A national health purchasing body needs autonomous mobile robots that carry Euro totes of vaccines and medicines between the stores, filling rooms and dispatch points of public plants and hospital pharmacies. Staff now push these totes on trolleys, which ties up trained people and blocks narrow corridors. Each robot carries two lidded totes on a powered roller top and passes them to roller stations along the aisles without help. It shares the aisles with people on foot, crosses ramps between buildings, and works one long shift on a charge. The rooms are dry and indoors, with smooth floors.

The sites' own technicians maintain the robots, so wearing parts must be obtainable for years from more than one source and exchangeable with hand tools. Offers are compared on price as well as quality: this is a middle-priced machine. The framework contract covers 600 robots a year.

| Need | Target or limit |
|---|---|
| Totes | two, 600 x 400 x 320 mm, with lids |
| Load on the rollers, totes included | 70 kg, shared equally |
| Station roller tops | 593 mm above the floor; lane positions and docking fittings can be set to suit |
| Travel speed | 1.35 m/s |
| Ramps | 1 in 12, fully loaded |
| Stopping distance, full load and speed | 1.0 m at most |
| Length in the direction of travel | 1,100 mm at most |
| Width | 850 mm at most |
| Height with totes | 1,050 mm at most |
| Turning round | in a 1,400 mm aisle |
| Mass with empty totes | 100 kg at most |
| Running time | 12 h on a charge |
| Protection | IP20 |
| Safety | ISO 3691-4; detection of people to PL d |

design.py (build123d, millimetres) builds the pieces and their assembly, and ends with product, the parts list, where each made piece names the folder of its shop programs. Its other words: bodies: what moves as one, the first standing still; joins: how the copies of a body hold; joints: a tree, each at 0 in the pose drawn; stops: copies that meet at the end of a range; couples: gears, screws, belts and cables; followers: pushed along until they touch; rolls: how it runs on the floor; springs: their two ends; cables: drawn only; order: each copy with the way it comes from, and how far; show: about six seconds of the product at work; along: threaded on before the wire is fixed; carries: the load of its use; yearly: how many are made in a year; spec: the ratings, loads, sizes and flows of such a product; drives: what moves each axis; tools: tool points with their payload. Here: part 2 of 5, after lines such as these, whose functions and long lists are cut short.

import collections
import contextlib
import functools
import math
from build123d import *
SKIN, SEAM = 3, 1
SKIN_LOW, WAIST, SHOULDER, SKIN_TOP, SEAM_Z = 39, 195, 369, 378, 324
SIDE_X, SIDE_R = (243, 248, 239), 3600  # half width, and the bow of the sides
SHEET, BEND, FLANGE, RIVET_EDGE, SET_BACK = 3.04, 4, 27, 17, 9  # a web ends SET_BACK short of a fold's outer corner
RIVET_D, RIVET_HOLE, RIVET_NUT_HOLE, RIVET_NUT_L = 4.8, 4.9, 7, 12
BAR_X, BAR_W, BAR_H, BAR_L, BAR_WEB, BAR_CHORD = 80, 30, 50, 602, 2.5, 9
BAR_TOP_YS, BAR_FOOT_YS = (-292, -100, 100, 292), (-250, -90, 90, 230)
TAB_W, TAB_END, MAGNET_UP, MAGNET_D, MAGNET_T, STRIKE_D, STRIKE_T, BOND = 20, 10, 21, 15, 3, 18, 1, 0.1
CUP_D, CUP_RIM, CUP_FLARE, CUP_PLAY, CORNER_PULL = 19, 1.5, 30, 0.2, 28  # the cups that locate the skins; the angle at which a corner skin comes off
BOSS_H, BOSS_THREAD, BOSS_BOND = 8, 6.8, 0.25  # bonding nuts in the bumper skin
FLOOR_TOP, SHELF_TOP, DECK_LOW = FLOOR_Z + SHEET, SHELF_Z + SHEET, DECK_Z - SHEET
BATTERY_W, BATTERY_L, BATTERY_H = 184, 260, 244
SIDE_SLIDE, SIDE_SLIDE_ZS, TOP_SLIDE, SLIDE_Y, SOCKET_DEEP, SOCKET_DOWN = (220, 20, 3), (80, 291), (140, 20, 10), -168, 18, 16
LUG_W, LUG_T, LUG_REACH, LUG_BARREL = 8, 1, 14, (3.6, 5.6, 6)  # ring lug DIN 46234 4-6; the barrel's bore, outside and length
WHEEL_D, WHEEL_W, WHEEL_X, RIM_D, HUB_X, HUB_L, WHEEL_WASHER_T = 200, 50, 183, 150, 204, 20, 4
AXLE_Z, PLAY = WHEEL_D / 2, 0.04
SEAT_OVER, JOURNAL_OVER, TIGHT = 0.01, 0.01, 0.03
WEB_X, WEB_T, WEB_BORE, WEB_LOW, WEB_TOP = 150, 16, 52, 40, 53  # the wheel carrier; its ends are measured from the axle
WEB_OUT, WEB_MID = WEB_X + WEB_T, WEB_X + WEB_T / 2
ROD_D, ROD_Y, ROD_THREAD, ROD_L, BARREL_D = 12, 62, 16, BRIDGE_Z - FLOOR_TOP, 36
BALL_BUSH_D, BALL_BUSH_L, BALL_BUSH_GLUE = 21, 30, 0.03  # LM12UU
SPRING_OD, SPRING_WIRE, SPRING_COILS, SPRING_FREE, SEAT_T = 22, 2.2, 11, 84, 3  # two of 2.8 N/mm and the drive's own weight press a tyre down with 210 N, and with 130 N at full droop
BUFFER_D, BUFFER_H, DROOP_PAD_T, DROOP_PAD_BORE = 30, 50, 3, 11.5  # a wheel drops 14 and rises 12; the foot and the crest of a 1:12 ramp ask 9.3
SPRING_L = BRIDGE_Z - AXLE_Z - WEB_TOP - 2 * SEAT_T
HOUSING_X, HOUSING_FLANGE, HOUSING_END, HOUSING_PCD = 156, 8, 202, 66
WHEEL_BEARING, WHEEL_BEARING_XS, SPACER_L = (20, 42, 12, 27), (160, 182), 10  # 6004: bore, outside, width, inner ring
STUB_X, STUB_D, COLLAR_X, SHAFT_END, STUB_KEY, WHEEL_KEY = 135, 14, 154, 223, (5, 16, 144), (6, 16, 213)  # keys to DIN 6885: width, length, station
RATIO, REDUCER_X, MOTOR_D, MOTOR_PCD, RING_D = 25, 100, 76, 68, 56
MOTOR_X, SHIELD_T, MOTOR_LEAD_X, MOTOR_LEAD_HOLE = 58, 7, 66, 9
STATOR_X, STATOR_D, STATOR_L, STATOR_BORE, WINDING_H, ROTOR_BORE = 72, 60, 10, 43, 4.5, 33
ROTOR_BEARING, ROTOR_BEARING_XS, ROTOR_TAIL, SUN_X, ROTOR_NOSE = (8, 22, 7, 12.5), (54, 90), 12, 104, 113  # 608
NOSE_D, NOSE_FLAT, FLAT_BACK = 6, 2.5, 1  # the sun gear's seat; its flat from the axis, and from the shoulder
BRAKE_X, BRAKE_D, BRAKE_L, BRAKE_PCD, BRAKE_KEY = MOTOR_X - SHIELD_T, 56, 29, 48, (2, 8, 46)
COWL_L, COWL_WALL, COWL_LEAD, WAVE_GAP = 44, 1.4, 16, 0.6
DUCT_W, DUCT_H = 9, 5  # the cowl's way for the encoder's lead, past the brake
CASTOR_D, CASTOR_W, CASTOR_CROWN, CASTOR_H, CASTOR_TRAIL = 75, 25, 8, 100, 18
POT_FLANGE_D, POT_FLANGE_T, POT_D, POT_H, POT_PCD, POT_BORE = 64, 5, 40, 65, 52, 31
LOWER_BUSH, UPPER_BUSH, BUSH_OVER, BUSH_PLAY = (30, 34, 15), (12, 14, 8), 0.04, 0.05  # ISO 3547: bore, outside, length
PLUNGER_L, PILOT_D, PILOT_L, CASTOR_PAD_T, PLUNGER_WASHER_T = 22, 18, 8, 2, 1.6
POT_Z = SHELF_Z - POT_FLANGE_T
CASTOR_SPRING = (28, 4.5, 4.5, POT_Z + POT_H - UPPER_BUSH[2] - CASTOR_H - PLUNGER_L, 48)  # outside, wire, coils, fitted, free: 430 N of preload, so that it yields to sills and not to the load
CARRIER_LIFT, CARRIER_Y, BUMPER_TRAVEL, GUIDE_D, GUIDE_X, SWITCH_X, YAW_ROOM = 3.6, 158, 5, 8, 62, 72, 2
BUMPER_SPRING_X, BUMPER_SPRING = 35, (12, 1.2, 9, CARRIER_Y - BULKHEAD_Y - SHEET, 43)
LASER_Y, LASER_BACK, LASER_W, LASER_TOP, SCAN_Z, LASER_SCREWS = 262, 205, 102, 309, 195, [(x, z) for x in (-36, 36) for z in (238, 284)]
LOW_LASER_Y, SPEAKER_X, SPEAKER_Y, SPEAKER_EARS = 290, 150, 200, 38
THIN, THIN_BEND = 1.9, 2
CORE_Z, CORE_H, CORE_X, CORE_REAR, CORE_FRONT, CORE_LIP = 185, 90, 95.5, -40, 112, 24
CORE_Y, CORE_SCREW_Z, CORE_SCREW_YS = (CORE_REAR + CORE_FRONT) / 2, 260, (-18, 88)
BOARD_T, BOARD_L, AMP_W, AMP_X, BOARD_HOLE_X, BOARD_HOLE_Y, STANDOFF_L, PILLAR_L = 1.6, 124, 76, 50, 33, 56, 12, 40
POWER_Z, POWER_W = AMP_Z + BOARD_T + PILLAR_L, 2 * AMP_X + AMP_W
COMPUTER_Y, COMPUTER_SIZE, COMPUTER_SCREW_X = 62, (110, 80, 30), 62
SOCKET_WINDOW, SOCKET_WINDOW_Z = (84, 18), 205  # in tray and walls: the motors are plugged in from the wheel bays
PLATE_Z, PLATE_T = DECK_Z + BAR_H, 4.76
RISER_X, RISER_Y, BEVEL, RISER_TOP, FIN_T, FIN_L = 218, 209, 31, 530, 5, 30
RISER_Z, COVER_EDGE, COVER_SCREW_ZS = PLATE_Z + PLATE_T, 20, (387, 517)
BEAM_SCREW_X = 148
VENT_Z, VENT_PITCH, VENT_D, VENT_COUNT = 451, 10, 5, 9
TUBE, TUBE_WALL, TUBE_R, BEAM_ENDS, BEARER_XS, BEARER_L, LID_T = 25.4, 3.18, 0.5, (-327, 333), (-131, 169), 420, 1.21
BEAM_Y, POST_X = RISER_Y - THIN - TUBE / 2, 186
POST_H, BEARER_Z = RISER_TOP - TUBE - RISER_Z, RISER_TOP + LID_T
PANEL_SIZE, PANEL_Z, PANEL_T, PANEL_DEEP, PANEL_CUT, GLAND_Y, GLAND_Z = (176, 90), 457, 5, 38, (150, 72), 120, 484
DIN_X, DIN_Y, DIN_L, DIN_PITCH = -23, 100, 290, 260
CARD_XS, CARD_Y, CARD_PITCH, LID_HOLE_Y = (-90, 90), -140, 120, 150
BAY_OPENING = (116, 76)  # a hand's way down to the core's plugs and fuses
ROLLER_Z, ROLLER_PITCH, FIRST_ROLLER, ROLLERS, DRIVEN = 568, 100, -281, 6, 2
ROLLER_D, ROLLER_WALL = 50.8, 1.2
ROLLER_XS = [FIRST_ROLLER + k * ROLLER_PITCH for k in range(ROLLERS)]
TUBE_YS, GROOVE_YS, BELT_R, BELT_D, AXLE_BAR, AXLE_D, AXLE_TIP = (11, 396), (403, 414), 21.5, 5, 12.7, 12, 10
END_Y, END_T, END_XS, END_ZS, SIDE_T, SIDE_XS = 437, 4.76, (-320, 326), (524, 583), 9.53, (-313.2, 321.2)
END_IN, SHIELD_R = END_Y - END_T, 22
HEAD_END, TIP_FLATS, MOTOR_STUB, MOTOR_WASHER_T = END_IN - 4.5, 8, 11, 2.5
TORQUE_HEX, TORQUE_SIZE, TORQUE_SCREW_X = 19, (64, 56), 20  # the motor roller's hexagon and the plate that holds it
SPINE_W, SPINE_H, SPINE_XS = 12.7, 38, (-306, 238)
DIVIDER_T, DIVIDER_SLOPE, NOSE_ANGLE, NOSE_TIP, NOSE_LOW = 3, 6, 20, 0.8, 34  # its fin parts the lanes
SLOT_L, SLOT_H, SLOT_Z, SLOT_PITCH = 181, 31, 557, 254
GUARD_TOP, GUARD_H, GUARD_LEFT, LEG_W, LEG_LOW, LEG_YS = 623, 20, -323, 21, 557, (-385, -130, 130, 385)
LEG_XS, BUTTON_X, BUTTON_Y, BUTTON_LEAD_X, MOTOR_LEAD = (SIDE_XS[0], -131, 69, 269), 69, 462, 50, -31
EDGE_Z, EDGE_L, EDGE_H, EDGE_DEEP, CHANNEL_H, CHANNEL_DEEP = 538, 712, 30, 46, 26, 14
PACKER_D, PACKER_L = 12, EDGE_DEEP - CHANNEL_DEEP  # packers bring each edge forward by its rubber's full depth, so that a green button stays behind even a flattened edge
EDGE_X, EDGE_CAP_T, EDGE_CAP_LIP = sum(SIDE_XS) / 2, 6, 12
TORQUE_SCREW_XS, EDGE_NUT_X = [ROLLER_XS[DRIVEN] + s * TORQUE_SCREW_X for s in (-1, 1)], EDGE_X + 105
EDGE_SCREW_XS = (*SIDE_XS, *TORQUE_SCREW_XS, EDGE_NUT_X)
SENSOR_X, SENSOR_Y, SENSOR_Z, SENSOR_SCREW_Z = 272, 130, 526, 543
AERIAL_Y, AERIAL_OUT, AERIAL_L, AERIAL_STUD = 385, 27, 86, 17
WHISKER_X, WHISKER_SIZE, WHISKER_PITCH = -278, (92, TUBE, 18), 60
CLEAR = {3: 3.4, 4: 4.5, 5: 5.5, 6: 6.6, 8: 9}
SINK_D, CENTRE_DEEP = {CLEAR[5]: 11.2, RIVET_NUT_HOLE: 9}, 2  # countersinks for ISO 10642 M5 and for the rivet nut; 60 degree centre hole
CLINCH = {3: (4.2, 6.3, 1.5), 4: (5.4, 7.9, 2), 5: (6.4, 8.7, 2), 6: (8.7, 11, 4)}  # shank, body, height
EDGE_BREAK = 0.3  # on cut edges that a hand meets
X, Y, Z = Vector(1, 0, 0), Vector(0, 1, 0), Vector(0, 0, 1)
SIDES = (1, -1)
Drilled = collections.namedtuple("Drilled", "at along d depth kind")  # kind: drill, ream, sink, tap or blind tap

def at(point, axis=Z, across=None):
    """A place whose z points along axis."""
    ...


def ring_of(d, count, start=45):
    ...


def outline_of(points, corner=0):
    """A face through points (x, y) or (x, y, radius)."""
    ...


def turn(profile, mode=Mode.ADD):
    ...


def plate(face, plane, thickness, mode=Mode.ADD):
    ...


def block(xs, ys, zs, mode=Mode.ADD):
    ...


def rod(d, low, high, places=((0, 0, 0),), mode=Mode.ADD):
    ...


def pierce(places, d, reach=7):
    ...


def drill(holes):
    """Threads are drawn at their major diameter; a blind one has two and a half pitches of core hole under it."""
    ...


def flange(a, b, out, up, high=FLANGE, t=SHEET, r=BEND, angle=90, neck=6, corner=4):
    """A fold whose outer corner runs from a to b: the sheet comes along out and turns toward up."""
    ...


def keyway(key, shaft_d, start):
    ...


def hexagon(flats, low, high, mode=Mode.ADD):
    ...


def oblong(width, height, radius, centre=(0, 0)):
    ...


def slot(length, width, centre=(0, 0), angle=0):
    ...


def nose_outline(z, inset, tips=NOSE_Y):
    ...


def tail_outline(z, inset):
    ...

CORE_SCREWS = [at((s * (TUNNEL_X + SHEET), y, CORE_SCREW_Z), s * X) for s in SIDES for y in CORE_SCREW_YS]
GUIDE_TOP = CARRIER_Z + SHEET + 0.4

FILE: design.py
GUIDE = [(CLEAR[5] / 2, 0), (9, 0), (9, CARRIER_LIFT, 0.3), (GUIDE_D / 2, CARRIER_LIFT), (GUIDE_D / 2, GUIDE_TOP - SHELF_TOP, 0.3), (CLEAR[5] / 2, GUIDE_TOP - SHELF_TOP)]


def make_bumper_guide():
    with BuildPart() as guide:
        turn(GUIDE)
    return guide.part


def coil(outer, wire, length):
    with BuildPart() as spring:
        turn([(outer / 2 - wire, 0), (outer / 2, 0), (outer / 2, length), (outer / 2 - wire, length)])
    return spring.part


def make_bumper_spring():
    return coil(*BUMPER_SPRING[:2], BUMPER_SPRING[3])


# ---------------------------------------------------------------- core

BOARD_HOLES = [(i * BOARD_HOLE_X, j * BOARD_HOLE_Y) for i in SIDES for j in SIDES]
PILLARS = [(s * AMP_X + x, CORE_Y + y) for s in SIDES for x, y in BOARD_HOLES]
LID_SCREWS = [at((s * 60, y + e * THIN, CORE_Z + 14), e * Y) for s in SIDES for y, e in ((CORE_REAR, -1), (CORE_FRONT, 1))]
COMPUTER_SCREWS = [at((s * COMPUTER_SCREW_X, COMPUTER_Y, CORE_Z + CORE_H + THIN + 2)) for s in SIDES]
PLUG_YS, PLUG_SLOT = (-6, -19), (124, 42)  # the two rows of plugs on the power board; they and the fuses stand under the lid's slot
PLUG_ROWS = ({"computer": -42, "charge": -24, "battery": 0, "deck": 23, "panel": 48}, {"left light": -54, "left bumper": -42, "gauge": -28, "stop": 29, "right bumper": 42, "right light": 54})
POWER_PLUGS = {name: (x, y) for y, row in zip(PLUG_YS, PLUG_ROWS) for name, x in row.items()}
AMP_PLUG_X, AMP_FEED_X, AMP_PLUGS = -31, 24, {"bus": -36, "supply": -18, "feedback": 4, "phases": 28}  # along each amplifier's outer edge
SPEED_PLUG = (13.5, -21)  # on each amplifier: its wheel's encoder and Hall signals, for the safety relay
BOARD_WINDOW = (20, 44)
CHARGE_PEG, CHARGE_PEG_D = (-4.8, -3.5), 1.8  # the locating peg of the charging socket, a Molex Mega-Fit
FOLD = dict(t=THIN, r=THIN_BEND, corner=3)


def make_core_tray():
    x, rear, front = CORE_X - 6, CORE_REAR + 6, CORE_FRONT - 6
    with BuildPart() as tray:
        block((-x, x), (rear, front), (CORE_Z, CORE_Z + THIN))
        for s in SIDES:
            flange((s * CORE_X, rear, CORE_Z), (s * CORE_X, front, CORE_Z), s * X, Z, CORE_H, **FOLD)
        for y, e in ((CORE_REAR, -1), (CORE_FRONT, 1)):
            flange((4 - x, y, CORE_Z), (x - 4, y, CORE_Z), e * Y, Z, CORE_LIP, **FOLD)
        plate(slot(96, 20, (0, CORE_Y), 90), Plane.XY.offset(CORE_Z), THIN, Mode.SUBTRACT)  # way for the cooling air
        plate(oblong(*SOCKET_WINDOW, 4, (CORE_Y, SOCKET_WINDOW_Z)), Plane.YZ.offset(-CORE_X), 2 * CORE_X, Mode.SUBTRACT)
        pierce([(*p, CORE_Z) for p in PILLARS], CLINCH[3][0])
        pierce(LID_SCREWS, CLINCH[4][0], 4)
        pierce(CORE_SCREWS, CLINCH[5][0])
    return tray.part


def make_core_lid():
    top, rear, front = CORE_Z + CORE_H + THIN, CORE_REAR - THIN, CORE_FRONT + THIN
    with BuildPart() as lid:
        block((-CORE_X, CORE_X), (rear + 6, front - 6), (top - THIN, top))
        for y, e in ((rear, -1), (front, 1)):
            flange((-CORE_X, y, top), (CORE_X, y, top), e * Y, -Z, CORE_H - 2, **FOLD)
            for k in range(-5, 6):  # cooling slots
                plate(slot(40, 5, (14 * k, CORE_Z + 52), 90), Plane.XZ.offset(-y - 3), 6, Mode.SUBTRACT)
        plate(oblong(*PLUG_SLOT, 4, (0, PLUG_YS[0])), Plane.XY.offset(top - THIN), THIN, Mode.SUBTRACT)  # way for the leads from above
        pierce(LID_SCREWS, CLEAR[4], 4)
        pierce(COMPUTER_SCREWS, CLINCH[4][0])
    return lid.part


def make_amplifier_board():
    with BuildPart() as board:
        plate(oblong(AMP_W, BOARD_L, 2), Plane.XY, BOARD_T)
        pierce([(*p, 0) for p in BOARD_HOLES], 3.2)
    return board.part


def make_power_board():
    with BuildPart() as board:
        plate(oblong(POWER_W, BOARD_L, 2), Plane.XY, BOARD_T)
        plate(oblong(*BOARD_WINDOW, 3), Plane.XY, BOARD_T, Mode.SUBTRACT)  # way for the leads to the amplifiers
        pierce([(x, y - CORE_Y, 0) for x, y in PILLARS], 3.2)
        pierce([Vector(POWER_PLUGS["charge"]) + CHARGE_PEG - Y * CORE_Y], CHARGE_PEG_D)
    return board.part


# ---------------------------------------------------------------- drive units and castors
# Round pieces lie along their own z, which points outward; y is up.


def shifted(profile, start):
    """A profile given by stations, moved so that start is its z = 0."""
    return [(r, z - start, *chamfer_) for r, z, *chamfer_ in profile]


CARRIER_SCREW_HOLES = ring_of(HOUSING_PCD, 4)
BARREL_HOLES = [Drilled((0, s * ROD_Y, WEB_TOP), -Z, BALL_BUSH_D + BALL_BUSH_GLUE, WEB_LOW + WEB_TOP, "ream") for s in SIDES]


def carrier_section():
    """A web for the drive between two barrels for the ball bushings, as extruded."""
    barrels = [(0, s * ROD_Y) for s in SIDES]
    with BuildSketch() as section:
        Rectangle(WEB_T, 2 * ROD_Y)
        with Locations(*barrels):
            Circle(BARREL_D / 2)
        fillet([v for v in section.vertices() if abs(abs(v.X) - WEB_T / 2) < 1e-3], 4)
        with Locations(*barrels):
            Circle(BALL_BUSH_D / 2 - 1.5, mode=Mode.SUBTRACT)
    return section.sketch.face()


def make_wheel_carrier():
    """It rises straight up its two rods, so that neither driving nor braking changes the tyre's load. About the wheel's axis, which is its x."""
    with BuildPart() as carrier:
        plate(carrier_section(), Plane.XY.offset(-WEB_LOW), WEB_LOW + WEB_TOP)
        pierce([at((0, 0, 0), X)], WEB_BORE, WEB_T)
        pierce([at((0, *p), X) for p in CARRIER_SCREW_HOLES], CLEAR[5], WEB_T)
        drill(BARREL_HOLES)
    return carrier.part


def centre_hole(z, way):
    turn([(0, z), (CENTRE_DEEP * math.tan(math.pi / 6), z), (0, z + way * CENTRE_DEEP)], Mode.SUBTRACT)


SEAT_R, RIB_XS = (WHEEL_BEARING[1] + SEAT_OVER) / 2, (WHEEL_BEARING_XS[0] + WHEEL_BEARING[2], WHEEL_BEARING_XS[1])
BEARING_HOUSING = shifted([(SEAT_R, HOUSING_X, 0.7), ((WEB_BORE - PLAY) / 2, HOUSING_X, 0.7), ((WEB_BORE - PLAY) / 2, WEB_OUT), (39, WEB_OUT, 0.5), (39, WEB_OUT + HOUSING_FLANGE, 0.5), (27, WEB_OUT + HOUSING_FLANGE), (27, HOUSING_END, 1),
                           (SEAT_R, HOUSING_END, 0.7), (SEAT_R, RIB_XS[1]), (SEAT_R - 2.5, RIB_XS[1]), (SEAT_R - 2.5, RIB_XS[0]), (SEAT_R, RIB_XS[0])], HOUSING_X)
HOUSING_HOLES = [Drilled((*p, WEB_OUT - HOUSING_X), Z, CLEAR[5], HOUSING_FLANGE, "drill") for p in ring_of(HOUSING_PCD, 4)]


def make_bearing_housing():
    with BuildPart() as housing:
        turn(BEARING_HOUSING)
        drill(HOUSING_HOLES)
    return housing.part


JOURNAL_R = (WHEEL_BEARING[0] + JOURNAL_OVER) / 2
WHEEL_SHAFT = shifted([(0, STUB_X), (STUB_D / 2 - 0.01, STUB_X, 0.7), (STUB_D / 2 - 0.01, COLLAR_X), (12.5, COLLAR_X, 0.3), (12.5, WHEEL_BEARING_XS[0], 0.3), (JOURNAL_R, WHEEL_BEARING_XS[0]), (JOURNAL_R, SHAFT_END, 0.7), (0, SHAFT_END)], STUB_X)
WHEEL_SHAFT_HOLES = [Drilled((0, 0, SHAFT_END - STUB_X), -Z, 8, 20, "blind tap")]


def make_wheel_shaft():
    with BuildPart() as shaft:
        turn(WHEEL_SHAFT)
        drill(WHEEL_SHAFT_HOLES)
        keyway(STUB_KEY, STUB_D, STUB_X)
        keyway(WHEEL_KEY, WHEEL_BEARING[0], STUB_X)
    return shaft.part


SPACER = [(JOURNAL_R + 0.03, 0, 0.3), (12.5, 0, 0.4), (12.5, SPACER_L, 0.4), (JOURNAL_R + 0.03, SPACER_L, 0.3)]


def make_shaft_spacer():
    with BuildPart() as spacer:
        turn(SPACER)
    return spacer.part


STATOR_END, SMALL_SEAT_R = STATOR_X + STATOR_L, (ROTOR_BEARING[1] + SEAT_OVER) / 2
FLOAT_R, WAVE_X = ROTOR_BEARING[1] / 2 + 0.01, ROTOR_BEARING_XS[1] + ROTOR_BEARING[2] + WAVE_GAP  # the outer bearing slides in its seat, and its wave washer holds the other against the end shield
MOTOR_HOUSING = shifted([(STATOR_D / 2 + 0.025, MOTOR_X, 0.5), (MOTOR_D / 2, MOTOR_X, 0.5), (MOTOR_D / 2, REDUCER_X, 0.5), ((RING_D - PLAY) / 2, REDUCER_X), ((RING_D - PLAY) / 2, REDUCER_X + 3, 0.5), (9, REDUCER_X + 3),
                         (9, WAVE_X), (FLOAT_R, WAVE_X), (FLOAT_R, ROTOR_BEARING_XS[1], 0.5), (STATOR_D / 2 - 1.2, ROTOR_BEARING_XS[1]),
                         (STATOR_D / 2 - 1.2, STATOR_END), (STATOR_D / 2 + 0.025, STATOR_END)], MOTOR_X)
MOTOR_HOLES = [*[Drilled((*p, 0), Z, CLEAR[4], REDUCER_X - MOTOR_X, "drill") for p in ring_of(MOTOR_PCD, 4)], Drilled((0, MOTOR_D / 2, MOTOR_LEAD_X - MOTOR_X), -Y, MOTOR_LEAD_HOLE, 10, "drill")]


def make_motor_housing():
    with BuildPart() as housing:
        turn(MOTOR_HOUSING)
        drill(MOTOR_HOLES)
    return housing.part


SPIGOT_X = ROTOR_BEARING_XS[0] + ROTOR_BEARING[2]
END_SHIELD = shifted([(8.5, BRAKE_X), (MOTOR_D / 2, BRAKE_X, 0.5), (MOTOR_D / 2, MOTOR_X, 0.5), (STATOR_D / 2, MOTOR_X), (STATOR_D / 2, SPIGOT_X, 0.5), (SMALL_SEAT_R, SPIGOT_X, 0.5), (SMALL_SEAT_R, ROTOR_BEARING_XS[0]), (8.5, ROTOR_BEARING_XS[0])], BRAKE_X)
COWL_EARS = [(s * MOTOR_PCD / 2, 0) for s in SIDES]
SHIELD_HOLES = [*[Drilled((*p, 0), Z, CLEAR[4], SHIELD_T, "drill") for p in ring_of(MOTOR_PCD, 4)], *[Drilled((*p, 0), Z, 3, SHIELD_T, "tap") for p in COWL_EARS],
                *[Drilled((*p, 0), Z, 3, SPIGOT_X - BRAKE_X, "tap") for p in ring_of(BRAKE_PCD, 3, 270)]]


def make_end_shield():
    with BuildPart() as shield:
        turn(END_SHIELD)
        drill(SHIELD_HOLES)
    return shield.part


ROTOR_R, NOSE_R, SPINDLE_R = (ROTOR_BORE - 0.03) / 2, (NOSE_D - 0.03) / 2, (ROTOR_BEARING[0] + JOURNAL_OVER) / 2
ROTOR_SHAFT = shifted([(0, ROTOR_TAIL), (SPINDLE_R, ROTOR_TAIL, 0.5), (SPINDLE_R, SPIGOT_X), (6, SPIGOT_X), (6, STATOR_X - 2), (ROTOR_R, STATOR_X - 2, 0.5), (ROTOR_R, STATOR_END + 2), (17.3, STATOR_END + 2), (17.3, STATOR_END + 4),
                       (6, STATOR_END + 4), (6, ROTOR_BEARING_XS[1]), (SPINDLE_R, ROTOR_BEARING_XS[1]), (SPINDLE_R, SUN_X, 0.4), (NOSE_R, SUN_X), (NOSE_R, ROTOR_NOSE, 0.4), (0, ROTOR_NOSE)], ROTOR_TAIL)


def make_rotor_shaft():
    with BuildPart() as shaft:
        turn(ROTOR_SHAFT)
        centre_hole(0, 1)
        keyway(BRAKE_KEY, ROTOR_BEARING[0], ROTOR_TAIL)
        block((-NOSE_D, NOSE_D), (NOSE_FLAT, NOSE_D), (SUN_X - ROTOR_TAIL + FLAT_BACK, ROTOR_NOSE), Mode.SUBTRACT)
    return shaft.part


COWL_R, COWL_TAPER, COWL_FLANGE, COWL_BLEND = BRAKE_D / 2 + 0.7, 0.5, 2, 0.7
COWL = [(COWL_R, 0), (COWL_R + COWL_WALL, 0), (COWL_R + COWL_WALL - COWL_TAPER, COWL_L, 1.5), (0, COWL_L), (0, COWL_L - COWL_WALL), (COWL_R - COWL_TAPER, COWL_L - COWL_WALL, 0.6)]
COWL_HOLES = [Drilled((0, COWL_R + DUCT_H + COWL_WALL, COWL_LEAD), -Y, 5, 3, "drill")]


def cowl_duct(wall, mode=Mode.ADD):
    """The duct's room, or with a wall its outside; it tapers as the cowl does."""
    top, foot = COWL_L - COWL_WALL + wall, COWL_R - 4
    ends = [(z, DUCT_W + 2 * (wall - less), COWL_R + DUCT_H + wall - less - foot) for z, less in ((0, 0), (top, COWL_TAPER))]
    with BuildPart() as duct:
        loft([oblong(wide, high, 1 + wall, (0, foot + high / 2)).moved(Pos(0, 0, z)) for z, wide, high in ends])
        fillet(duct.edges().group_by(Axis.Z)[-1], COWL_BLEND + wall / 2)
    add(duct.part, mode=mode)


def cowl_room(mode=Mode.ADD):
    turn([(0, 0), COWL[0], *COWL[:-3:-1]], mode)
    cowl_duct(0, mode)
    rod(CLEAR[3], 0, COWL_FLANGE, COWL_EARS, mode)


def cowl_moulding():
    with BuildPart() as cowl:
        turn([(0, 0), *COWL[1:4]])
        cowl_duct(COWL_WALL)
        fillet([e for e in cowl.edges(Select.NEW) if e.length > COWL_L / 2], COWL_BLEND)
        plate(slot(MOTOR_D, 10), Plane.XY, COWL_FLANGE)
        cowl_room(Mode.SUBTRACT)
    return cowl.part


def make_brake_cowl():
    with BuildPart() as cowl:
        add(cowl_moulding())
        drill(COWL_HOLES)
    return cowl.part


SEAT_BORE, SEAT_PILOT = ROD_D + 0.6, SPRING_OD - 2 * SPRING_WIRE - 0.6
SPRING_SEAT = [(SEAT_BORE / 2, 0), (14, 0), (14, SEAT_T), (SEAT_PILOT / 2, SEAT_T), (SEAT_PILOT / 2, SEAT_T + 5, 0.7), (SEAT_BORE / 2, SEAT_T + 5)]


def make_spring_seat():
    with BuildPart() as cup:
        turn(SPRING_SEAT)
    return cup.part


def make_drive_spring():
    return coil(SPRING_OD, SPRING_WIRE, SPRING_L)


CASTOR_POT = [(LOWER_BUSH[1] / 2, 0, 0.7), (POT_FLANGE_D / 2, 0, 0.5), (POT_FLANGE_D / 2, POT_FLANGE_T, 0.5), (POT_D / 2, POT_FLANGE_T), (POT_D / 2, POT_H, 1), (UPPER_BUSH[1] / 2, POT_H, 0.3),
              (UPPER_BUSH[1] / 2, POT_H - UPPER_BUSH[2]), (POT_BORE / 2, POT_H - UPPER_BUSH[2]), (POT_BORE / 2, LOWER_BUSH[2]), (LOWER_BUSH[1] / 2, LOWER_BUSH[2])]
POT_HOLES = [Drilled((*p, 0), Z, 4, POT_FLANGE_T, "tap") for p in ring_of(POT_PCD, 3, 90)]


def make_castor_housing():
    with BuildPart() as pot:
        turn(CASTOR_POT)
        drill(POT_HOLES)
    return pot.part


PLUNGER_TOP, PLUNGER_R, PIN_R = POT_Z + POT_H - CASTOR_H, (LOWER_BUSH[0] - BUSH_PLAY) / 2, (UPPER_BUSH[0] - BUSH_PLAY) / 2
PLUNGER = [(0, 0), (PLUNGER_R, 0, 0.5), (PLUNGER_R, PLUNGER_L, 0.7), (PILOT_D / 2, PLUNGER_L), (PILOT_D / 2, PLUNGER_L + PILOT_L, 1), (PIN_R, PLUNGER_L + PILOT_L), (PIN_R, PLUNGER_TOP, 0.5), (0, PLUNGER_TOP)]
PLUNGER_HOLES = [Drilled((0, 0, 0), Z, 10, 18, "blind tap"), Drilled((0, 0, PLUNGER_TOP), -Z, 6, 16, "blind tap")]


def make_castor_plunger():
    with BuildPart() as plunger:
        turn(PLUNGER)
        drill(PLUNGER_HOLES)
    return plunger.part


def make_castor_spring():
    return coil(*CASTOR_SPRING[:2], CASTOR_SPRING[3])


# ---------------------------------------------------------------- riser

POSTS = [(i * POST_X, j * BEAM_Y) for i in SIDES for j in SIDES]
PLATE_SCREWS = [at((s * BAR_X, y, RISER_Z)) for s in SIDES for y in BAR_TOP_YS]
DIN_SCREWS = [(DIN_X + s * DIN_PITCH / 2, DIN_Y) for s in SIDES]
CARD_SCREWS = [(x + s * CARD_PITCH / 2, CARD_Y) for x in CARD_XS for s in SIDES]
PLATE_HOLES = [*[Drilled(tuple(p.position), -Z, CLEAR[5], PLATE_T, "sink") for p in PLATE_SCREWS], *[Drilled((*p, RISER_Z), -Z, 4, PLATE_T, "tap") for p in DIN_SCREWS + CARD_SCREWS]]
END_HALF, SIDE_HALF = RISER_X - BEVEL, RISER_Y - BEVEL
END_SCREW_X, SIDE_SCREW_Y = END_HALF - COVER_EDGE, SIDE_HALF - COVER_EDGE + 3
PANEL_SCREWS = [(i * 82, PANEL_Z + j * 30) for i in SIDES for j in SIDES]


def make_top_plate():
    inset = SKIN + 2.6
    with BuildPart() as top:
        with BuildSketch(Plane.XY.offset(PLATE_Z)) as shape:
            Rectangle(2 * SIDE_X[1], 330)
            for outline in (nose_outline, tail_outline):
                face = Face(Wire(outline(SHOULDER, inset)))
                add(face if face.normal_at().Z > 0 else -face)
            for s in SIDES:
                with Locations((s * (SIDE_X[2] - SIDE_R), 0)):
                    Circle(SIDE_R - inset, mode=Mode.INTERSECT)
        extrude(amount=PLATE_T, dir=Z)
        pierce([(*p, PLATE_Z) for p in POSTS], CLEAR[6])
        plate(oblong(*BAY_OPENING, 20), Plane.XY.offset(PLATE_Z), PLATE_T, Mode.SUBTRACT)
        drill(PLATE_HOLES)
    return top.part


def post_section():
    """About the corner's screw; a fin lies behind each cover."""
    x, y, a, b, gap = RISER_X - POST_X, RISER_Y - BEAM_Y, END_HALF - POST_X, SIDE_HALF - BEAM_Y, 0.5
    return outline_of([(a + gap, y), (a + gap, y - THIN), (a - FIN_L, y - THIN), (a - FIN_L, y - THIN - FIN_T), (-8, y - THIN - FIN_T, 2), (-8, -8, 4), (11, -8, 2), (x - THIN - FIN_T, b - 6, 2),
                       (x - THIN - FIN_T, b - FIN_L), (x - THIN, b - FIN_L), (x - THIN, b + gap), (x, b + gap)])

def post_holes():
    face_x, face_y = RISER_X - POST_X - THIN, RISER_Y - BEAM_Y - THIN
    return [Drilled((0, 0, 0), Z, 6, 16, "blind tap"), Drilled((0, 0, POST_H), -Z, 6, 16, "blind tap"),
            *[Drilled((END_SCREW_X - POST_X, face_y, z), -Y, 5, FIN_T, "tap") for z in (COVER_SCREW_ZS[0] - RISER_Z, POST_H - COVER_SCREW_ZS[0] + RISER_Z)],
            *[Drilled((face_x, SIDE_SCREW_Y - BEAM_Y, z), -X, 5, FIN_T, "tap") for z in (COVER_SCREW_ZS[0] - RISER_Z, POST_H - COVER_SCREW_ZS[0] + RISER_Z)]]


def make_corner_post():
    with BuildPart() as post:
        plate(post_section(), Plane.XY, POST_H)
        drill(post_holes())
    return post.part


def square_tube(start, end):
    """Along x, standing on z = 0."""
    plate(oblong(TUBE, TUBE, TUBE_R, (0, TUBE / 2)), Plane.YZ.offset(start), end - start)
    block((start, end), (TUBE_WALL - TUBE / 2, TUBE / 2 - TUBE_WALL), (TUBE_WALL, TUBE - TUBE_WALL), Mode.SUBTRACT)


def sunk(x, d, upward):
    """A screw's hole in one wall of a tube, and the way in for its head in the other."""
    near, far, way = (0, TUBE, Z) if upward else (TUBE, 0, -Z)
    return [Drilled((x, 0, near), way, d + 6, TUBE_WALL, "drill"), Drilled((x, 0, far), -way, CLEAR[d], TUBE_WALL, "drill")]


BEAM_Z = RISER_TOP - TUBE
BEARER_FEET = [(x, s * BEAM_Y) for x in BEARER_XS for s in SIDES]
HANGER_XS = [WHISKER_X + s * 15 for s in SIDES]
BEAM_HOLES = [*[h for x in SIDE_XS for h in sunk(x, 5, True)], *[h for s in SIDES for h in sunk(s * POST_X, 6, False)], *[Drilled((x, 0, TUBE), -Z, RIVET_NUT_HOLE, TUBE_WALL, "sink") for x in BEARER_XS],
              *[Drilled((x, e * TUBE / 2, COVER_SCREW_ZS[1] - BEAM_Z), -e * Y, RIVET_NUT_HOLE, TUBE_WALL, "sink") for x in (-BEAM_SCREW_X, BEAM_SCREW_X) for e in SIDES],
              *[Drilled((x, TUBE / 2, TUBE / 2), -Y, RIVET_NUT_HOLE, TUBE_WALL, "sink") for x in HANGER_XS]]
BEARER_HOLES = [*sunk(0, 5, True), *[h for s in SIDES for h in sunk(s * BEAM_Y, 5, False)]]


def make_cross_beam():
    with BuildPart() as beam:
        square_tube(*BEAM_ENDS)
        chamfer(beam.faces().filter_by(Axis.X).edges(), EDGE_BREAK)
        drill(BEAM_HOLES)
    return beam.part


def make_bearer():
    with BuildPart() as bearer:
        square_tube(-BEARER_L / 2, BEARER_L / 2)
        drill(BEARER_HOLES)
    return bearer.part


def cover(half, screws):
    """Flat, its y the height above the floor."""
    low = RISER_Z + 1
    plate(oblong(2 * half, RISER_TOP - low, 1, (0, (RISER_TOP + low) / 2)), Plane.XY, THIN)
    pierce([(s * x, z, 0) for s in SIDES for x, z in screws], CLEAR[5])


SIDE_SCREWS = [(SIDE_SCREW_Y, COVER_SCREW_ZS[0]), (SIDE_SCREW_Y, RISER_Z + BEAM_Z - COVER_SCREW_ZS[0])]
END_SCREWS = list(zip((END_SCREW_X, BEAM_SCREW_X), COVER_SCREW_ZS))


def make_vent_cover():
    with BuildPart() as vent:
        cover(END_HALF, END_SCREWS)
        with Locations((0, VENT_Z)), GridLocations(VENT_PITCH, VENT_PITCH, VENT_COUNT, VENT_COUNT):
            Hole(VENT_D / 2)
    return vent.part


def make_side_cover():
    with BuildPart() as side:
        cover(SIDE_HALF, SIDE_SCREWS)
    return side.part


def make_panel_cover():
    with BuildPart() as side:
        cover(SIDE_HALF, SIDE_SCREWS)
        plate(oblong(*PANEL_CUT, 3, (0, PANEL_Z)), Plane.XY, THIN, Mode.SUBTRACT)
        pierce([(*p, 0) for p in PANEL_SCREWS], CLEAR[3])
        pierce([(s * GLAND_Y, GLAND_Z, 0) for s in SIDES], 16)
    return side.part


def make_riser_lid():
    with BuildPart() as lid:
        plate(outline_of([(i * x, j * y) for i, j in ((1, 1), (-1, 1), (-1, -1), (1, -1)) for x, y in ((RISER_X, SIDE_HALF), (END_HALF, RISER_Y))[:: i * j]], 3), Plane.XY, LID_T)
        pierce([(*p, 0) for p in BEARER_FEET], CLEAR[5])
        pierce([(MOTOR_LEAD, s * LID_HOLE_Y, 0) for s in SIDES], 25)
    return lid.part


# ---------------------------------------------------------------- roller deck
# The end plates are flat, their y the height above the floor; so are the side plates.

END_NUTS = [(EDGE_NUT_X, EDGE_Z), *[(x, ROLLER_Z) for x in LEG_XS[1:] if x != BUTTON_X]]


def make_end_plate():
    left, right, (low, high), motor, flats = END_XS[0], END_XS[1] + SHEET, END_ZS, ROLLER_XS[DRIVEN], 10.2
    with BuildPart() as end:
        plate(oblong(right - left, high - low, 2, ((left + right) / 2, (low + high) / 2)), Plane.XY, END_T)
        pierce([(x, ROLLER_Z, 0) for x in ROLLER_XS if x != motor], 8.4)
        plate(oblong(flats, 30, 1, (motor, ROLLER_Z + 8.8)), Plane.XY, END_T, Mode.SUBTRACT)  # passes the motor roller's shaft
        pierce([(SIDE_XS[0], ROLLER_Z, 0), (BUTTON_X, ROLLER_Z, 0), *[(x, EDGE_Z, 0) for x in (*SIDE_XS, *TORQUE_SCREW_XS)]], CLEAR[5])
        pierce([(MOTOR_LEAD, ROLLER_Z, 0)], 10)
        pierce([(BUTTON_LEAD_X, ROLLER_Z, 0)], 6)
        pierce([(*p, 0) for p in END_NUTS], CLINCH[5][0])
    return end.part


def make_torque_plate():
    """Takes the motor roller's torque from its hexagon, inside the end plate. About the roller's axis."""
    with BuildPart() as holder:
        plate(oblong(*TORQUE_SIZE, 5, (0, END_ZS[1] - 0.5 - ROLLER_Z - TORQUE_SIZE[1] / 2)), Plane.XY, SHEET)
        hexagon(TORQUE_HEX + 0.3, 0, SHEET, Mode.SUBTRACT)
        pierce([(s * TORQUE_SCREW_X, EDGE_Z - ROLLER_Z, 0) for s in SIDES], CLINCH[5][0])
    return holder.part


def side_holes(right):
    ends = [Drilled((s * END_IN, z, SIDE_T / 2), -s * X, 5, 15, "blind tap") for s in SIDES for z in ((EDGE_Z,) if right else (EDGE_Z, ROLLER_Z))]
    feet = [Drilled((s * BEAM_Y, RISER_TOP, SIDE_T / 2), Y, 5, SLOT_Z - SLOT_H / 2 - RISER_TOP, "tap") for s in SIDES]
    faces = [*[Drilled((*p, 0), Z, 5, SIDE_T, "tap") for p in [*[(y, ROLLER_Z) for y in LEG_YS], *[(s * SENSOR_Y, SENSOR_SCREW_Z) for s in SIDES]]], *[Drilled((s * AERIAL_Y, EDGE_Z, 0), Z, CLEAR[6], SIDE_T, "drill") for s in SIDES]]
    return ends + feet + faces * right


def side_plate(right):
    with BuildPart() as side:
        block((-END_IN, END_IN), (RISER_TOP, END_ZS[1]), (0, SIDE_T))
        for k in (-1, 0, 1):
            plate(slot(SLOT_L, SLOT_H, (k * SLOT_PITCH, SLOT_Z)), Plane.XY, SIDE_T, Mode.SUBTRACT)
        drill(side_holes(right))
    return side.part


def make_right_plate():
    return side_plate(True)


def make_left_plate():
    return side_plate(False)


SPINE_Z = BEARER_Z + TUBE
SPINE_HOLES = [*[Drilled((x, SPINE_W / 2, ROLLER_Z - SPINE_Z), -Y, AXLE_TIP + 0.2, SPINE_W, "drill") for x in ROLLER_XS], *[Drilled((x, 0, 0), Z, 5, 12, "blind tap") for x in BEARER_XS]]


DIVIDER_TOP = GUARD_TOP - SPINE_Z


def spine_section():
    half = [(SPINE_W / 2, 0, 0.5), (SPINE_W / 2, SPINE_H, 1), (DIVIDER_T / 2, SPINE_H + DIVIDER_SLOPE, 3), (DIVIDER_T / 2, DIVIDER_TOP, 1)]
    return outline_of(half + [(-y, z, r) for y, z, r in half[::-1]])


def make_middle_beam():
    reach = SPINE_W / math.tan(math.radians(NOSE_ANGLE))
    with BuildPart() as beam:
        plate(spine_section(), Plane.YZ.offset(SPINE_XS[0]), SPINE_XS[1] - SPINE_XS[0])
        for s in SIDES:  # a pointed nose leads each tote into its lane
            plate(outline_of([(SPINE_XS[0] + x, s * (NOSE_TIP / 2 + y)) for x, y in ((0, 0), (reach, SPINE_W), (0, SPINE_W))]), Plane.XY.offset(NOSE_LOW), DIVIDER_TOP, Mode.SUBTRACT)
        drill(SPINE_HOLES)
    return beam.part


def legs(stations):
    low, half = GUARD_TOP - GUARD_H, LEG_W / 2
    return [outline_of([(max(u - half - 8, GUARD_LEFT if u == LEG_XS[0] else -END_Y), low + 4), *([(GUARD_LEFT, LEG_LOW, 4)] if u == LEG_XS[0] else [(u - half - 8, low), (u - half, low, 4), (u - half, LEG_LOW, 4)]),
                        (u + half, LEG_LOW, 4), (u + half, low, 4), (u + half + 8, low), (u + half + 8, low + 4)]) for u in stations]


def folded_guard_rail():
    x, y, low = END_XS[1] + SHEET, END_Y + SHEET, GUARD_TOP - GUARD_H
    with BuildPart() as rail:
        block((x - SHEET, x), (SET_BACK - y, y - SET_BACK), (low, GUARD_TOP))
        for face in legs(LEG_YS):
            plate(face, Plane.YZ.offset(x - SHEET), SHEET)
        pierce([at((x, u, ROLLER_Z), X) for u in LEG_YS], CLEAR[5])
        for s in SIDES:
            flange((x, s * y, low), (x, s * y, GUARD_TOP), s * Y, -X, x - GUARD_LEFT, corner=6)
            for face in legs(LEG_XS):
                plate(face, Plane.XZ.offset(END_Y if s < 0 else -y), SHEET)
            block((GUARD_LEFT, GUARD_LEFT + 8), (s * END_Y, s * y), (low, low + 8))
            pierce([at((u, s * y, z), Y) for u, z in [*[(u, ROLLER_Z) for u in LEG_XS], (BUTTON_X, ROLLER_Z + 28)]], CLEAR[5])
    return rail.part


def make_guard_rail():
    with BuildPart() as rail:
        add(folded_guard_rail())
        flats = [*rail.faces().filter_by(Axis.X), *rail.faces().filter_by(Axis.Y)]
        folds = [f for f in rail.faces().filter_by(GeomType.CYLINDER) if abs(f.axis_of_rotation.direction.Z) > 0.9]
        rims = collections.Counter(e for f in [*ShapeList(flats).sort_by(SortBy.AREA)[-6:], *folds] for e in f.outer_wire().edges())
        chamfer([e for e, faces in rims.items() if faces == 1], EDGE_BREAK)  # all along its cut outline, on both sides
    return rail.part


def make_roller_tube():
    return coil(ROLLER_D, ROLLER_WALL, TUBE_YS[1] - TUBE_YS[0])


RING_YS = (22, 414)  # the shoulders that the two bearings stop on
ROLLER_AXLE = [(0, 0.5), (AXLE_TIP / 2, 0.5, 0.7), (AXLE_TIP / 2, SPINE_W / 2 + 0.15), (AXLE_D / 2, SPINE_W / 2 + 0.15, 0.3), (AXLE_D / 2, RING_YS[0]), (AXLE_BAR / 2, RING_YS[0]),
               (AXLE_BAR / 2, RING_YS[1]), (AXLE_D / 2, RING_YS[1]), (AXLE_D / 2, END_IN, 0.4), (0, END_IN)]
AXLE_HOLES, TIP_FLAT_L = [Drilled((0, 0, END_IN), -Z, 8, 14, "blind tap")], 6


def make_roller_axle():
    with BuildPart() as axle:
        turn(ROLLER_AXLE)
        drill(AXLE_HOLES)
        for s in SIDES:  # flats to hold it by while its bolt is turned
            block((-AXLE_D, AXLE_D), (s * TIP_FLATS / 2, s * AXLE_D), (0, TIP_FLAT_L), Mode.SUBTRACT)
    return axle.part


def channel_section():
    """x across the edge, y away from the plate."""
    half = [(CHANNEL_H / 2, 0, 0.5), (CHANNEL_H / 2, CHANNEL_DEEP, 1), (6, CHANNEL_DEEP, 0.5), (6, CHANNEL_DEEP - 2, 0.5), (CHANNEL_H / 2 - 2.5, CHANNEL_DEEP - 2, 0.5), (CHANNEL_H / 2 - 2.5, 3, 0.5)]
    return outline_of(half + [(-x, y, r) for x, y, r in half[::-1]])


CHANNEL_HOLES = [Drilled((0, 0, x - EDGE_X), Y, CLEAR[5], 3, "drill") for x in EDGE_SCREW_XS]


def make_edge_channel():
    with BuildPart() as channel:
        plate(channel_section(), Plane.XY.offset(-EDGE_L / 2), EDGE_L)
        drill(CHANNEL_HOLES)
    return channel.part


EDGE_PACKER = [(CLEAR[5] / 2, 0, 0.3), (PACKER_D / 2, 0, 0.5), (PACKER_D / 2, PACKER_L, 0.5), (CLEAR[5] / 2, PACKER_L, 0.3)]


def make_edge_packer():
    with BuildPart() as packer:
        turn(EDGE_PACKER)
    return packer.part


SENSOR_REACH = SIDE_XS[1] - SIDE_T / 2 - SENSOR_X


def make_sensor_bracket():
    with BuildPart() as bracket:  # about the sensor's axis
        plate(outline_of([(SENSOR_REACH - SET_BACK, 15), (-16, 15, 8), (-16, -15, 8), (SENSOR_REACH - SET_BACK, -15)]), Plane.XY, SHEET)
        flange((SENSOR_REACH, -15, 0), (SENSOR_REACH, 15, 0), X, Z)
        pierce([(0, 0, 0)], 18.3)
        pierce([at((SENSOR_REACH, 0, SENSOR_SCREW_Z - SENSOR_Z), X)], CLEAR[5])
    return bracket.part


WHISKER_Z = BEAM_Z - WHISKER_SIZE[2] / 2


def make_switch_hanger():
    with BuildPart() as hanger:
        plate(oblong(WHISKER_PITCH + 22, TUBE + WHISKER_SIZE[2] - 2, 4, (WHISKER_X, WHISKER_Z + TUBE / 2 - 1)), Plane.XY, SHEET)
        pierce([(x, BEAM_Z + TUBE / 2, 0) for x in HANGER_XS], CLEAR[5])
        pierce([(WHISKER_X + s * WHISKER_PITCH / 2, WHISKER_Z, 0) for s in SIDES], CLINCH[5][0])
    return hanger.part


# ---------------------------------------------------------------- bought parts


def solid_of(profile):
    with BuildPart() as part:
        turn(profile)
    return part.part


def ring(bore, outside, low, high):
    return solid_of([(bore / 2, low), (outside / 2, low), (outside / 2, high), (bore / 2, high)])


def make_screw(standard, d, length):
    head, high, key = {"ISO7380": {3: (5.7, 1.65, 2), 4: (7.6, 2.2, 2.5), 5: (9.5, 2.75, 3), 6: (10.5, 3.3, 4)}, "ISO4762": {3: (5.5, 3, 2.5), 4: (7, 4, 3), 5: (8.5, 5, 4), 6: (10, 6, 5)}, "ISO10642": {5: (11.2, 0, 3)}, "ISO4017": {8: (13, 5.3, 0)}}[standard][d]
    r, tip = head / 2, [(0, -length), (d / 2, -length, 0.12 * d)]
    with BuildPart() as screw:
        if standard == "ISO4017":
            turn([*tip, (d / 2, 0), (0, 0)])
            hexagon(head, 0, high)
        else:
            turn(tip + {"ISO7380": [(d / 2, 0), (r, 0), (r, 0.15 * high), (0.9 * r, 0.4 * high), (0.68 * r, 0.78 * high), (0.42 * r, high)], "ISO4762": [(d / 2, 0), (r, 0), (r, high, 0.08 * d)], "ISO10642": [(d / 2, d / 2 - r), (r, 0)]}[standard] + [(0, high)])
            hexagon(key, high - 0.4 * d, high, Mode.SUBTRACT)
    return screw.part


def make_nut(d, flats, high):
    with BuildPart() as nut:
        hexagon(flats, 0, high)
        rod(d, 0, high, mode=Mode.SUBTRACT)
    return nut.part


def make_clinch_nut(d):
    shank, body, high = CLINCH[d]
    return solid_of([(d / 2, -0.9), (shank / 2, -0.9), (shank / 2, 0), (body / 2, 0), (body / 2, high), (d / 2, high)])


def make_rivet():
    """As set in two sheets, with the stub of its mandrel."""
    r, back = RIVET_D / 2, -2 * SHEET
    return solid_of([(0, back - 6.7), (2.2, back - 6.7, 1), (2.6, back - 4.8), (3.5, back - 1.9), (3.2, back - 0.3), (r, back), (r, 0), (5.05, 0), (5.05, 0.7), (3.2, 1.65), (1.5, 2), (1.5, 0.6), (0, 0.6)])


def make_rivet_nut():
    """As set in the wall of a square tube, flush with its face."""
    r, head, wall = RIVET_NUT_HOLE / 2, SINK_D[RIVET_NUT_HOLE] / 2, -TUBE_WALL
    return solid_of([(2.8, 0), (head, 0), (r, r - head), (r, wall), (4.7, wall), (4.7, wall - 1.4, 0.5), (r, wall - 1.4), (r, -RIVET_NUT_L, 0.4), (2.5, -RIVET_NUT_L), (2.5, 5.5 - RIVET_NUT_L), (2.8, 5.5 - RIVET_NUT_L)])


def make_key(key):
    with BuildPart() as bar:
        plate(slot(key[1], key[0]), Plane((0, 0, 0), x_dir=Z, z_dir=Y), key[0])
    return bar.part


def keyed_bore(d, key, low, high):
    rod(d + PLAY, low, high, mode=Mode.SUBTRACT)
    block((-key[0] / 2, key[0] / 2), (0, d / 2 + 0.4 * key[0] + 0.3), (low, high), Mode.SUBTRACT)


def make_inner_ring(bearing):
    return ring(bearing[0], bearing[3], 0, bearing[2])


def make_outer_ring(bearing):
    inner, outer, wide = bearing[3] / 2 + 0.1, bearing[1] / 2, bearing[2]
    lip = outer - 0.35 * (outer - inner)
    return solid_of([(inner, 0.3), (lip, 0.3), (lip, 0), (outer, 0), (outer, wide), (lip, wide), (lip, wide - 0.3), (inner, wide - 0.3)])


def make_guide_rod():
    half = [(0, ROD_THREAD), (3, ROD_THREAD), (3, 0), (ROD_D / 2 - 0.005, 0, 0.5)]
    return solid_of(half + [(r, ROD_L - z, *chamfer_) for r, z, *chamfer_ in half[::-1]])


def make_ball_bushing():
    bore = (ROD_D + PLAY) / 2
    return solid_of([(bore, 0), (BALL_BUSH_D / 2, 0, 0.4), (BALL_BUSH_D / 2, BALL_BUSH_L, 0.4), (bore, BALL_BUSH_L)])


def make_plain_bush(bore, outside, length):
    r = (outside + BUSH_OVER) / 2
    return solid_of([(bore / 2, 0), (r, 0, 0.3), (r, length, 0.3), (bore / 2, length)])


def make_strike_cup():
    floor = (MAGNET_D + CUP_PLAY) / 2
    return solid_of([(0, 0), (floor, 0), (floor + CUP_RIM * math.tan(math.radians(CUP_FLARE)), -CUP_RIM), (CUP_D / 2, -CUP_RIM), (CUP_D / 2, STRIKE_T), (0, STRIKE_T)])


def make_bonding_nut():
    floor = BOSS_H - BOSS_THREAD
    return solid_of([(0, 0), (10, 0), (10, floor), (5, floor), (5, BOSS_H), (2.5, BOSS_H), (2.5, floor), (0, floor)])


def make_ring_lug():
    bore, outside, length = LUG_BARREL
    barrel = [at((0, LUG_REACH - length, outside / 2), Y)]
    with BuildPart() as lug:
        rod(LUG_W, 0, LUG_T)
        block((-bore / 2, bore / 2), (0, LUG_REACH - length / 2), (0, LUG_T))
        rod(outside, 0, length, barrel)
        rod(bore, 1, length, barrel, Mode.SUBTRACT)
        rod(4.3, 0, LUG_T, mode=Mode.SUBTRACT)
    return lug.part


def make_lip_seal():
    return solid_of([(SEAT_R + TIGHT, 0, 0.5), (SEAT_R + TIGHT, 7), (15, 7), (12.5, 2.5), (12.5, 1.5), (14.5, 0.5), (16.5, 5.5), (19, 5.5), (19, 0)])


def make_wheel_centre():
    end, rim = HUB_X + HUB_L, RIM_D / 2
    with BuildPart() as centre:
        turn([(0, HUB_X), (19, HUB_X), (22, end - 7), (rim - 5, end - 7, 3), (rim - 4, WHEEL_X), (rim, WHEEL_X), (rim, WHEEL_X + WHEEL_W), (rim - 4, WHEEL_X + WHEEL_W), (rim - 7, end), (0, end)])
        keyed_bore(WHEEL_BEARING[0], WHEEL_KEY, HUB_X, end)
        rod(24, HUB_X, end + 1, ring_of(90, 6, 0), Mode.SUBTRACT)
    return centre.part


def make_tyre():
    with BuildPart() as tyre:
        revolve(Plane.XZ * outline_of([(RIM_D / 2, WHEEL_X), (WHEEL_D / 2, WHEEL_X, 12), (WHEEL_D / 2, WHEEL_X + WHEEL_W, 12), (RIM_D / 2, WHEEL_X + WHEEL_W)]), Axis.Z)
    return tyre.part


REDUCER_TAPS = [*[(p, 5, WEB_X, -12) for p in ring_of(HOUSING_PCD, 4)], *[(p, 4, REDUCER_X, 11) for p in ring_of(MOTOR_PCD, 4)]]


def make_reducer_case():
    with BuildPart() as case:
        turn([(RING_D / 2, REDUCER_X), (MOTOR_D / 2, REDUCER_X, 0.5), (MOTOR_D / 2, WEB_X, 0.5), ((WEB_BORE - PLAY) / 2, WEB_X), ((WEB_BORE - PLAY) / 2, WEB_X + 3, 0.5), (13.1, WEB_X + 3), (13.1, WEB_X - 10), (RING_D / 2, WEB_X - 10)])
        for p, d, start, deep in REDUCER_TAPS:
            rod(d, *sorted((start, start + deep)), [p], Mode.SUBTRACT)
    return case.part


def make_reducer_carrier():
    with BuildPart() as carrier:
        for start, turn_ in ((SUN_X + 1, 30), (SUN_X + 16, 90)):
            rod(22, start, start + 11, ring_of(33.6, 3, turn_))
            rod(RING_D - 2, start + 11, start + 16 + 3 * (start > SUN_X + 1))
        rod(26, STUB_X, WEB_X + 3)
        keyed_bore(STUB_D, STUB_KEY, STUB_X - 1, WEB_X + 3)
    return carrier.part


def make_reducer_sun():
    with BuildPart() as sun:
        add(ring(NOSE_D, 11, 0, 11))
        block((-2, 2), (NOSE_FLAT + PLAY, NOSE_D / 2), (FLAT_BACK + 0.5, 11))
    return sun.part


def make_stator():
    with BuildPart() as stack:
        add(ring(STATOR_BORE, STATOR_D, 0, STATOR_L))
        with Locations((0, 0, STATOR_L / 2)), PolarLocations(STATOR_BORE / 2, 18):
            Box(2.4, 1.2, STATOR_L, mode=Mode.SUBTRACT)
    return stack.part


def make_winding():
    inner, outer = STATOR_BORE / 2 + 1.3, STATOR_D / 2 - 1.8
    with BuildPart() as coils:
        turn([(inner, 0), (outer, 0), (outer, WINDING_H, 1.3), (inner, WINDING_H, 1.3)])
        with Locations((0, 0, WINDING_H)), PolarLocations((inner + outer) / 2, 18):
            Box(outer - inner + 2, 0.9, 1.5 * WINDING_H, mode=Mode.SUBTRACT)
    return coils.part


def make_hall_board():
    with BuildPart() as board:
        add(ring(STATOR_BORE + 1, STATOR_D - 5, WINDING_H, WINDING_H + 1.2))
        block((-STATOR_D, STATOR_D), (0, STATOR_D), (0, 9), Mode.SUBTRACT)
    return board.part


def make_magnet_rotor():
    with BuildPart() as rotor:
        add(ring(ROTOR_BORE, STATOR_BORE - 1.2, -2, STATOR_L + 2))
        with Locations((0, 0, STATOR_L / 2)), PolarLocations(STATOR_BORE / 2 - 0.6, 20):
            Box(4.8, 0.5, STATOR_L + 4, mode=Mode.SUBTRACT)
    return rotor.part


def make_brake_body():
    posts = ring_of(BRAKE_PCD, 3, 90)
    with BuildPart() as body:
        turn([(7.5, 5), (BRAKE_D / 2 - 0.5, 5), (BRAKE_D / 2 - 0.5, 8), (BRAKE_D / 2, 8), (BRAKE_D / 2, BRAKE_L, 0.5), (7.5, BRAKE_L)])
        rod(5.5, 0, 6, posts)
        rod(3.2, 0, BRAKE_L, posts, Mode.SUBTRACT)
    return body.part


def make_brake_disc():
    with BuildPart() as disc:
        turn([(0, 0), (20.25, 0), (20.25, 5), (7, 5), (7, 10), (0, 10)])
        keyed_bore(ROTOR_BEARING[0], BRAKE_KEY, 0, 10)
    return disc.part


def make_encoder():
    return solid_of([(4.5, 0), (15, 0), (15, 11.5, 1), (0, 11.5), (0, 10.5), (13, 10.5), (13, 2), (4.5, 2)])


def make_code_disc():
    bore = (ROTOR_BEARING[0] + PLAY) / 2
    return solid_of([(bore, 3), (12, 3), (12, 4), (6, 4), (6, 9.5), (bore, 9.5)])


def make_buffer():
    return solid_of([(0, -BUFFER_H), (BUFFER_D / 2, -BUFFER_H), (BUFFER_D / 2, 0), (3, 0), (3, 10, 0.6), (0, 10)])


def make_castor_head():
    return solid_of([(0, -10), (8.5, -10), (8.5, -8), (6, -8), (6, -5), (22, -5), (22, 0, 2), (5, 0), (5, 15, 1), (0, 15)])


CASTOR_AXLE = at((CASTOR_TRAIL, 0, CASTOR_D / 2 - CASTOR_H), Y)


def make_castor_fork():
    half, axle = CASTOR_W / 2 + 2, CASTOR_D / 2 - CASTOR_H
    with BuildPart() as fork:
        rod(44, -7.7, -5.2)
        for s in SIDES:
            plate(outline_of([(-15, -5.2), (CASTOR_TRAIL - 6, axle - 10, 7), (CASTOR_TRAIL + 14, axle - 6, 7), (15, -5.2)]), Plane.XZ.offset(s * (half + 1.25) - 1.25), 2.5)
            rod(13, *sorted((s * (half + 2), s * (half + 5.5))), [CASTOR_AXLE])
        block((-15, 15), (-half - 2.5, half + 2.5), (-7.7, -5.2))
        rod(8, -half - 1, half + 1, [CASTOR_AXLE])
        rod(12.2, -8, -5, mode=Mode.SUBTRACT)
    return fork.part


def make_castor_wheel():
    r, w = CASTOR_D / 2, CASTOR_W / 2
    with BuildPart() as wheel:
        revolve(Plane.XZ * outline_of([(4.1, -w - 1.8), (9, -w - 1.8), (9, -7), (27, -7), (27, -w), (r, -w, CASTOR_CROWN), (r, w, CASTOR_CROWN), (27, w), (27, 7), (9, 7), (9, w + 1.8), (4.1, w + 1.8)]), Axis.Z)
    return wheel.part


GAUGE_X = POWER_PLUGS["gauge"][0]


def make_battery():
    with BuildPart() as battery:
        plate(oblong(BATTERY_W, BATTERY_L, 10, (0, BATTERY_L / 2)), Plane.XY, BATTERY_H)
        plate(oblong(110, 30, 12, (0, BATTERY_H - 50)), Plane.XZ.offset(-22), 22, Mode.SUBTRACT)  # hand hold
        for xs in ((-12, 12), (GAUGE_X - 7, GAUGE_X + 7)):  # power plug and data plug, just behind the door
            block(xs, (-SOCKET_DEEP, 0), (BATTERY_H - SOCKET_DOWN - 16, BATTERY_H - SOCKET_DOWN))
    return battery.part


def make_slide(length, width, thick):
    with BuildPart() as strip:
        plate(outline_of([(-length / 2, 0), (length / 2, 0), (length / 2, thick), (-length / 2, thick, 0.6 * thick)]), Plane.XZ.offset(-width / 2), width)
    return strip.part


def make_laser_body():
    back = LASER_BACK - LASER_Y
    with BuildPart() as body:
        plate(outline_of([(-LASER_W / 2, back, 4), (LASER_W / 2, back, 4), (LASER_W / 2, 49, 45), (-LASER_W / 2, 49, 45)]), Plane.XY.offset(20), LASER_TOP - SCAN_Z - 20)
        rod(5, 0, 9, [at((x, back, z - SCAN_Z), Y) for x, z in LASER_SCREWS], Mode.SUBTRACT)
        rod(8.2, 20, 34, mode=Mode.SUBTRACT)
    return body.part


def make_laser_mirror():
    with BuildPart() as mirror_:
        rod(52, -22, 15)
        split(bisect_by=Plane((0, 0, 0), z_dir=(0, 1, 1)), keep=Keep.TOP)
        rod(64, 15, 17)
        rod(8, 17, 33)
    return mirror_.part


def make_laser_window():
    return solid_of([(0, -34), (39, -34, 3), (39, -26), (47, 20), (45, 20), (37, -26), (0, -26)])


def make_low_laser():
    with BuildPart() as laser:
        plate(oblong(50, 50, 5), Plane.XY.offset(-36), 36)
        turn([(0, -68), (20, -68, 3), (23, -36), (0, -36)])
        rod(4, -7, 0, [(s * 18, 0) for s in SIDES], Mode.SUBTRACT)
    return laser.part


def make_sonar():
    with BuildPart() as sonar:
        plate(oblong(19, 19, 4.5), Plane.XY.offset(-3.2), 3.2)
        plate(oblong(25, 25, 4), Plane.XY, 2)
        rod(16, 2, 10)
    return sonar.part


def make_speaker():
    with BuildPart() as speaker:
        plate(outline_of([(0, -SPEAKER_EARS - 14, 10), (40, 0, 30), (0, SPEAKER_EARS + 14, 10), (-40, 0, 30)]), Plane.XY.offset(-SHEET), SHEET)
        rod(64, -SHEET, 0)
        turn([(0, 0), (28, 0), (17, 16), (20, 16), (20, 30, 1), (0, 30)])
        turn([(0, -SHEET), (26, -SHEET), (8, 10), (0, 7)], Mode.SUBTRACT)
        pierce([(0, e * SPEAKER_EARS) for e in SIDES], RIVET_HOLE)
    return speaker.part
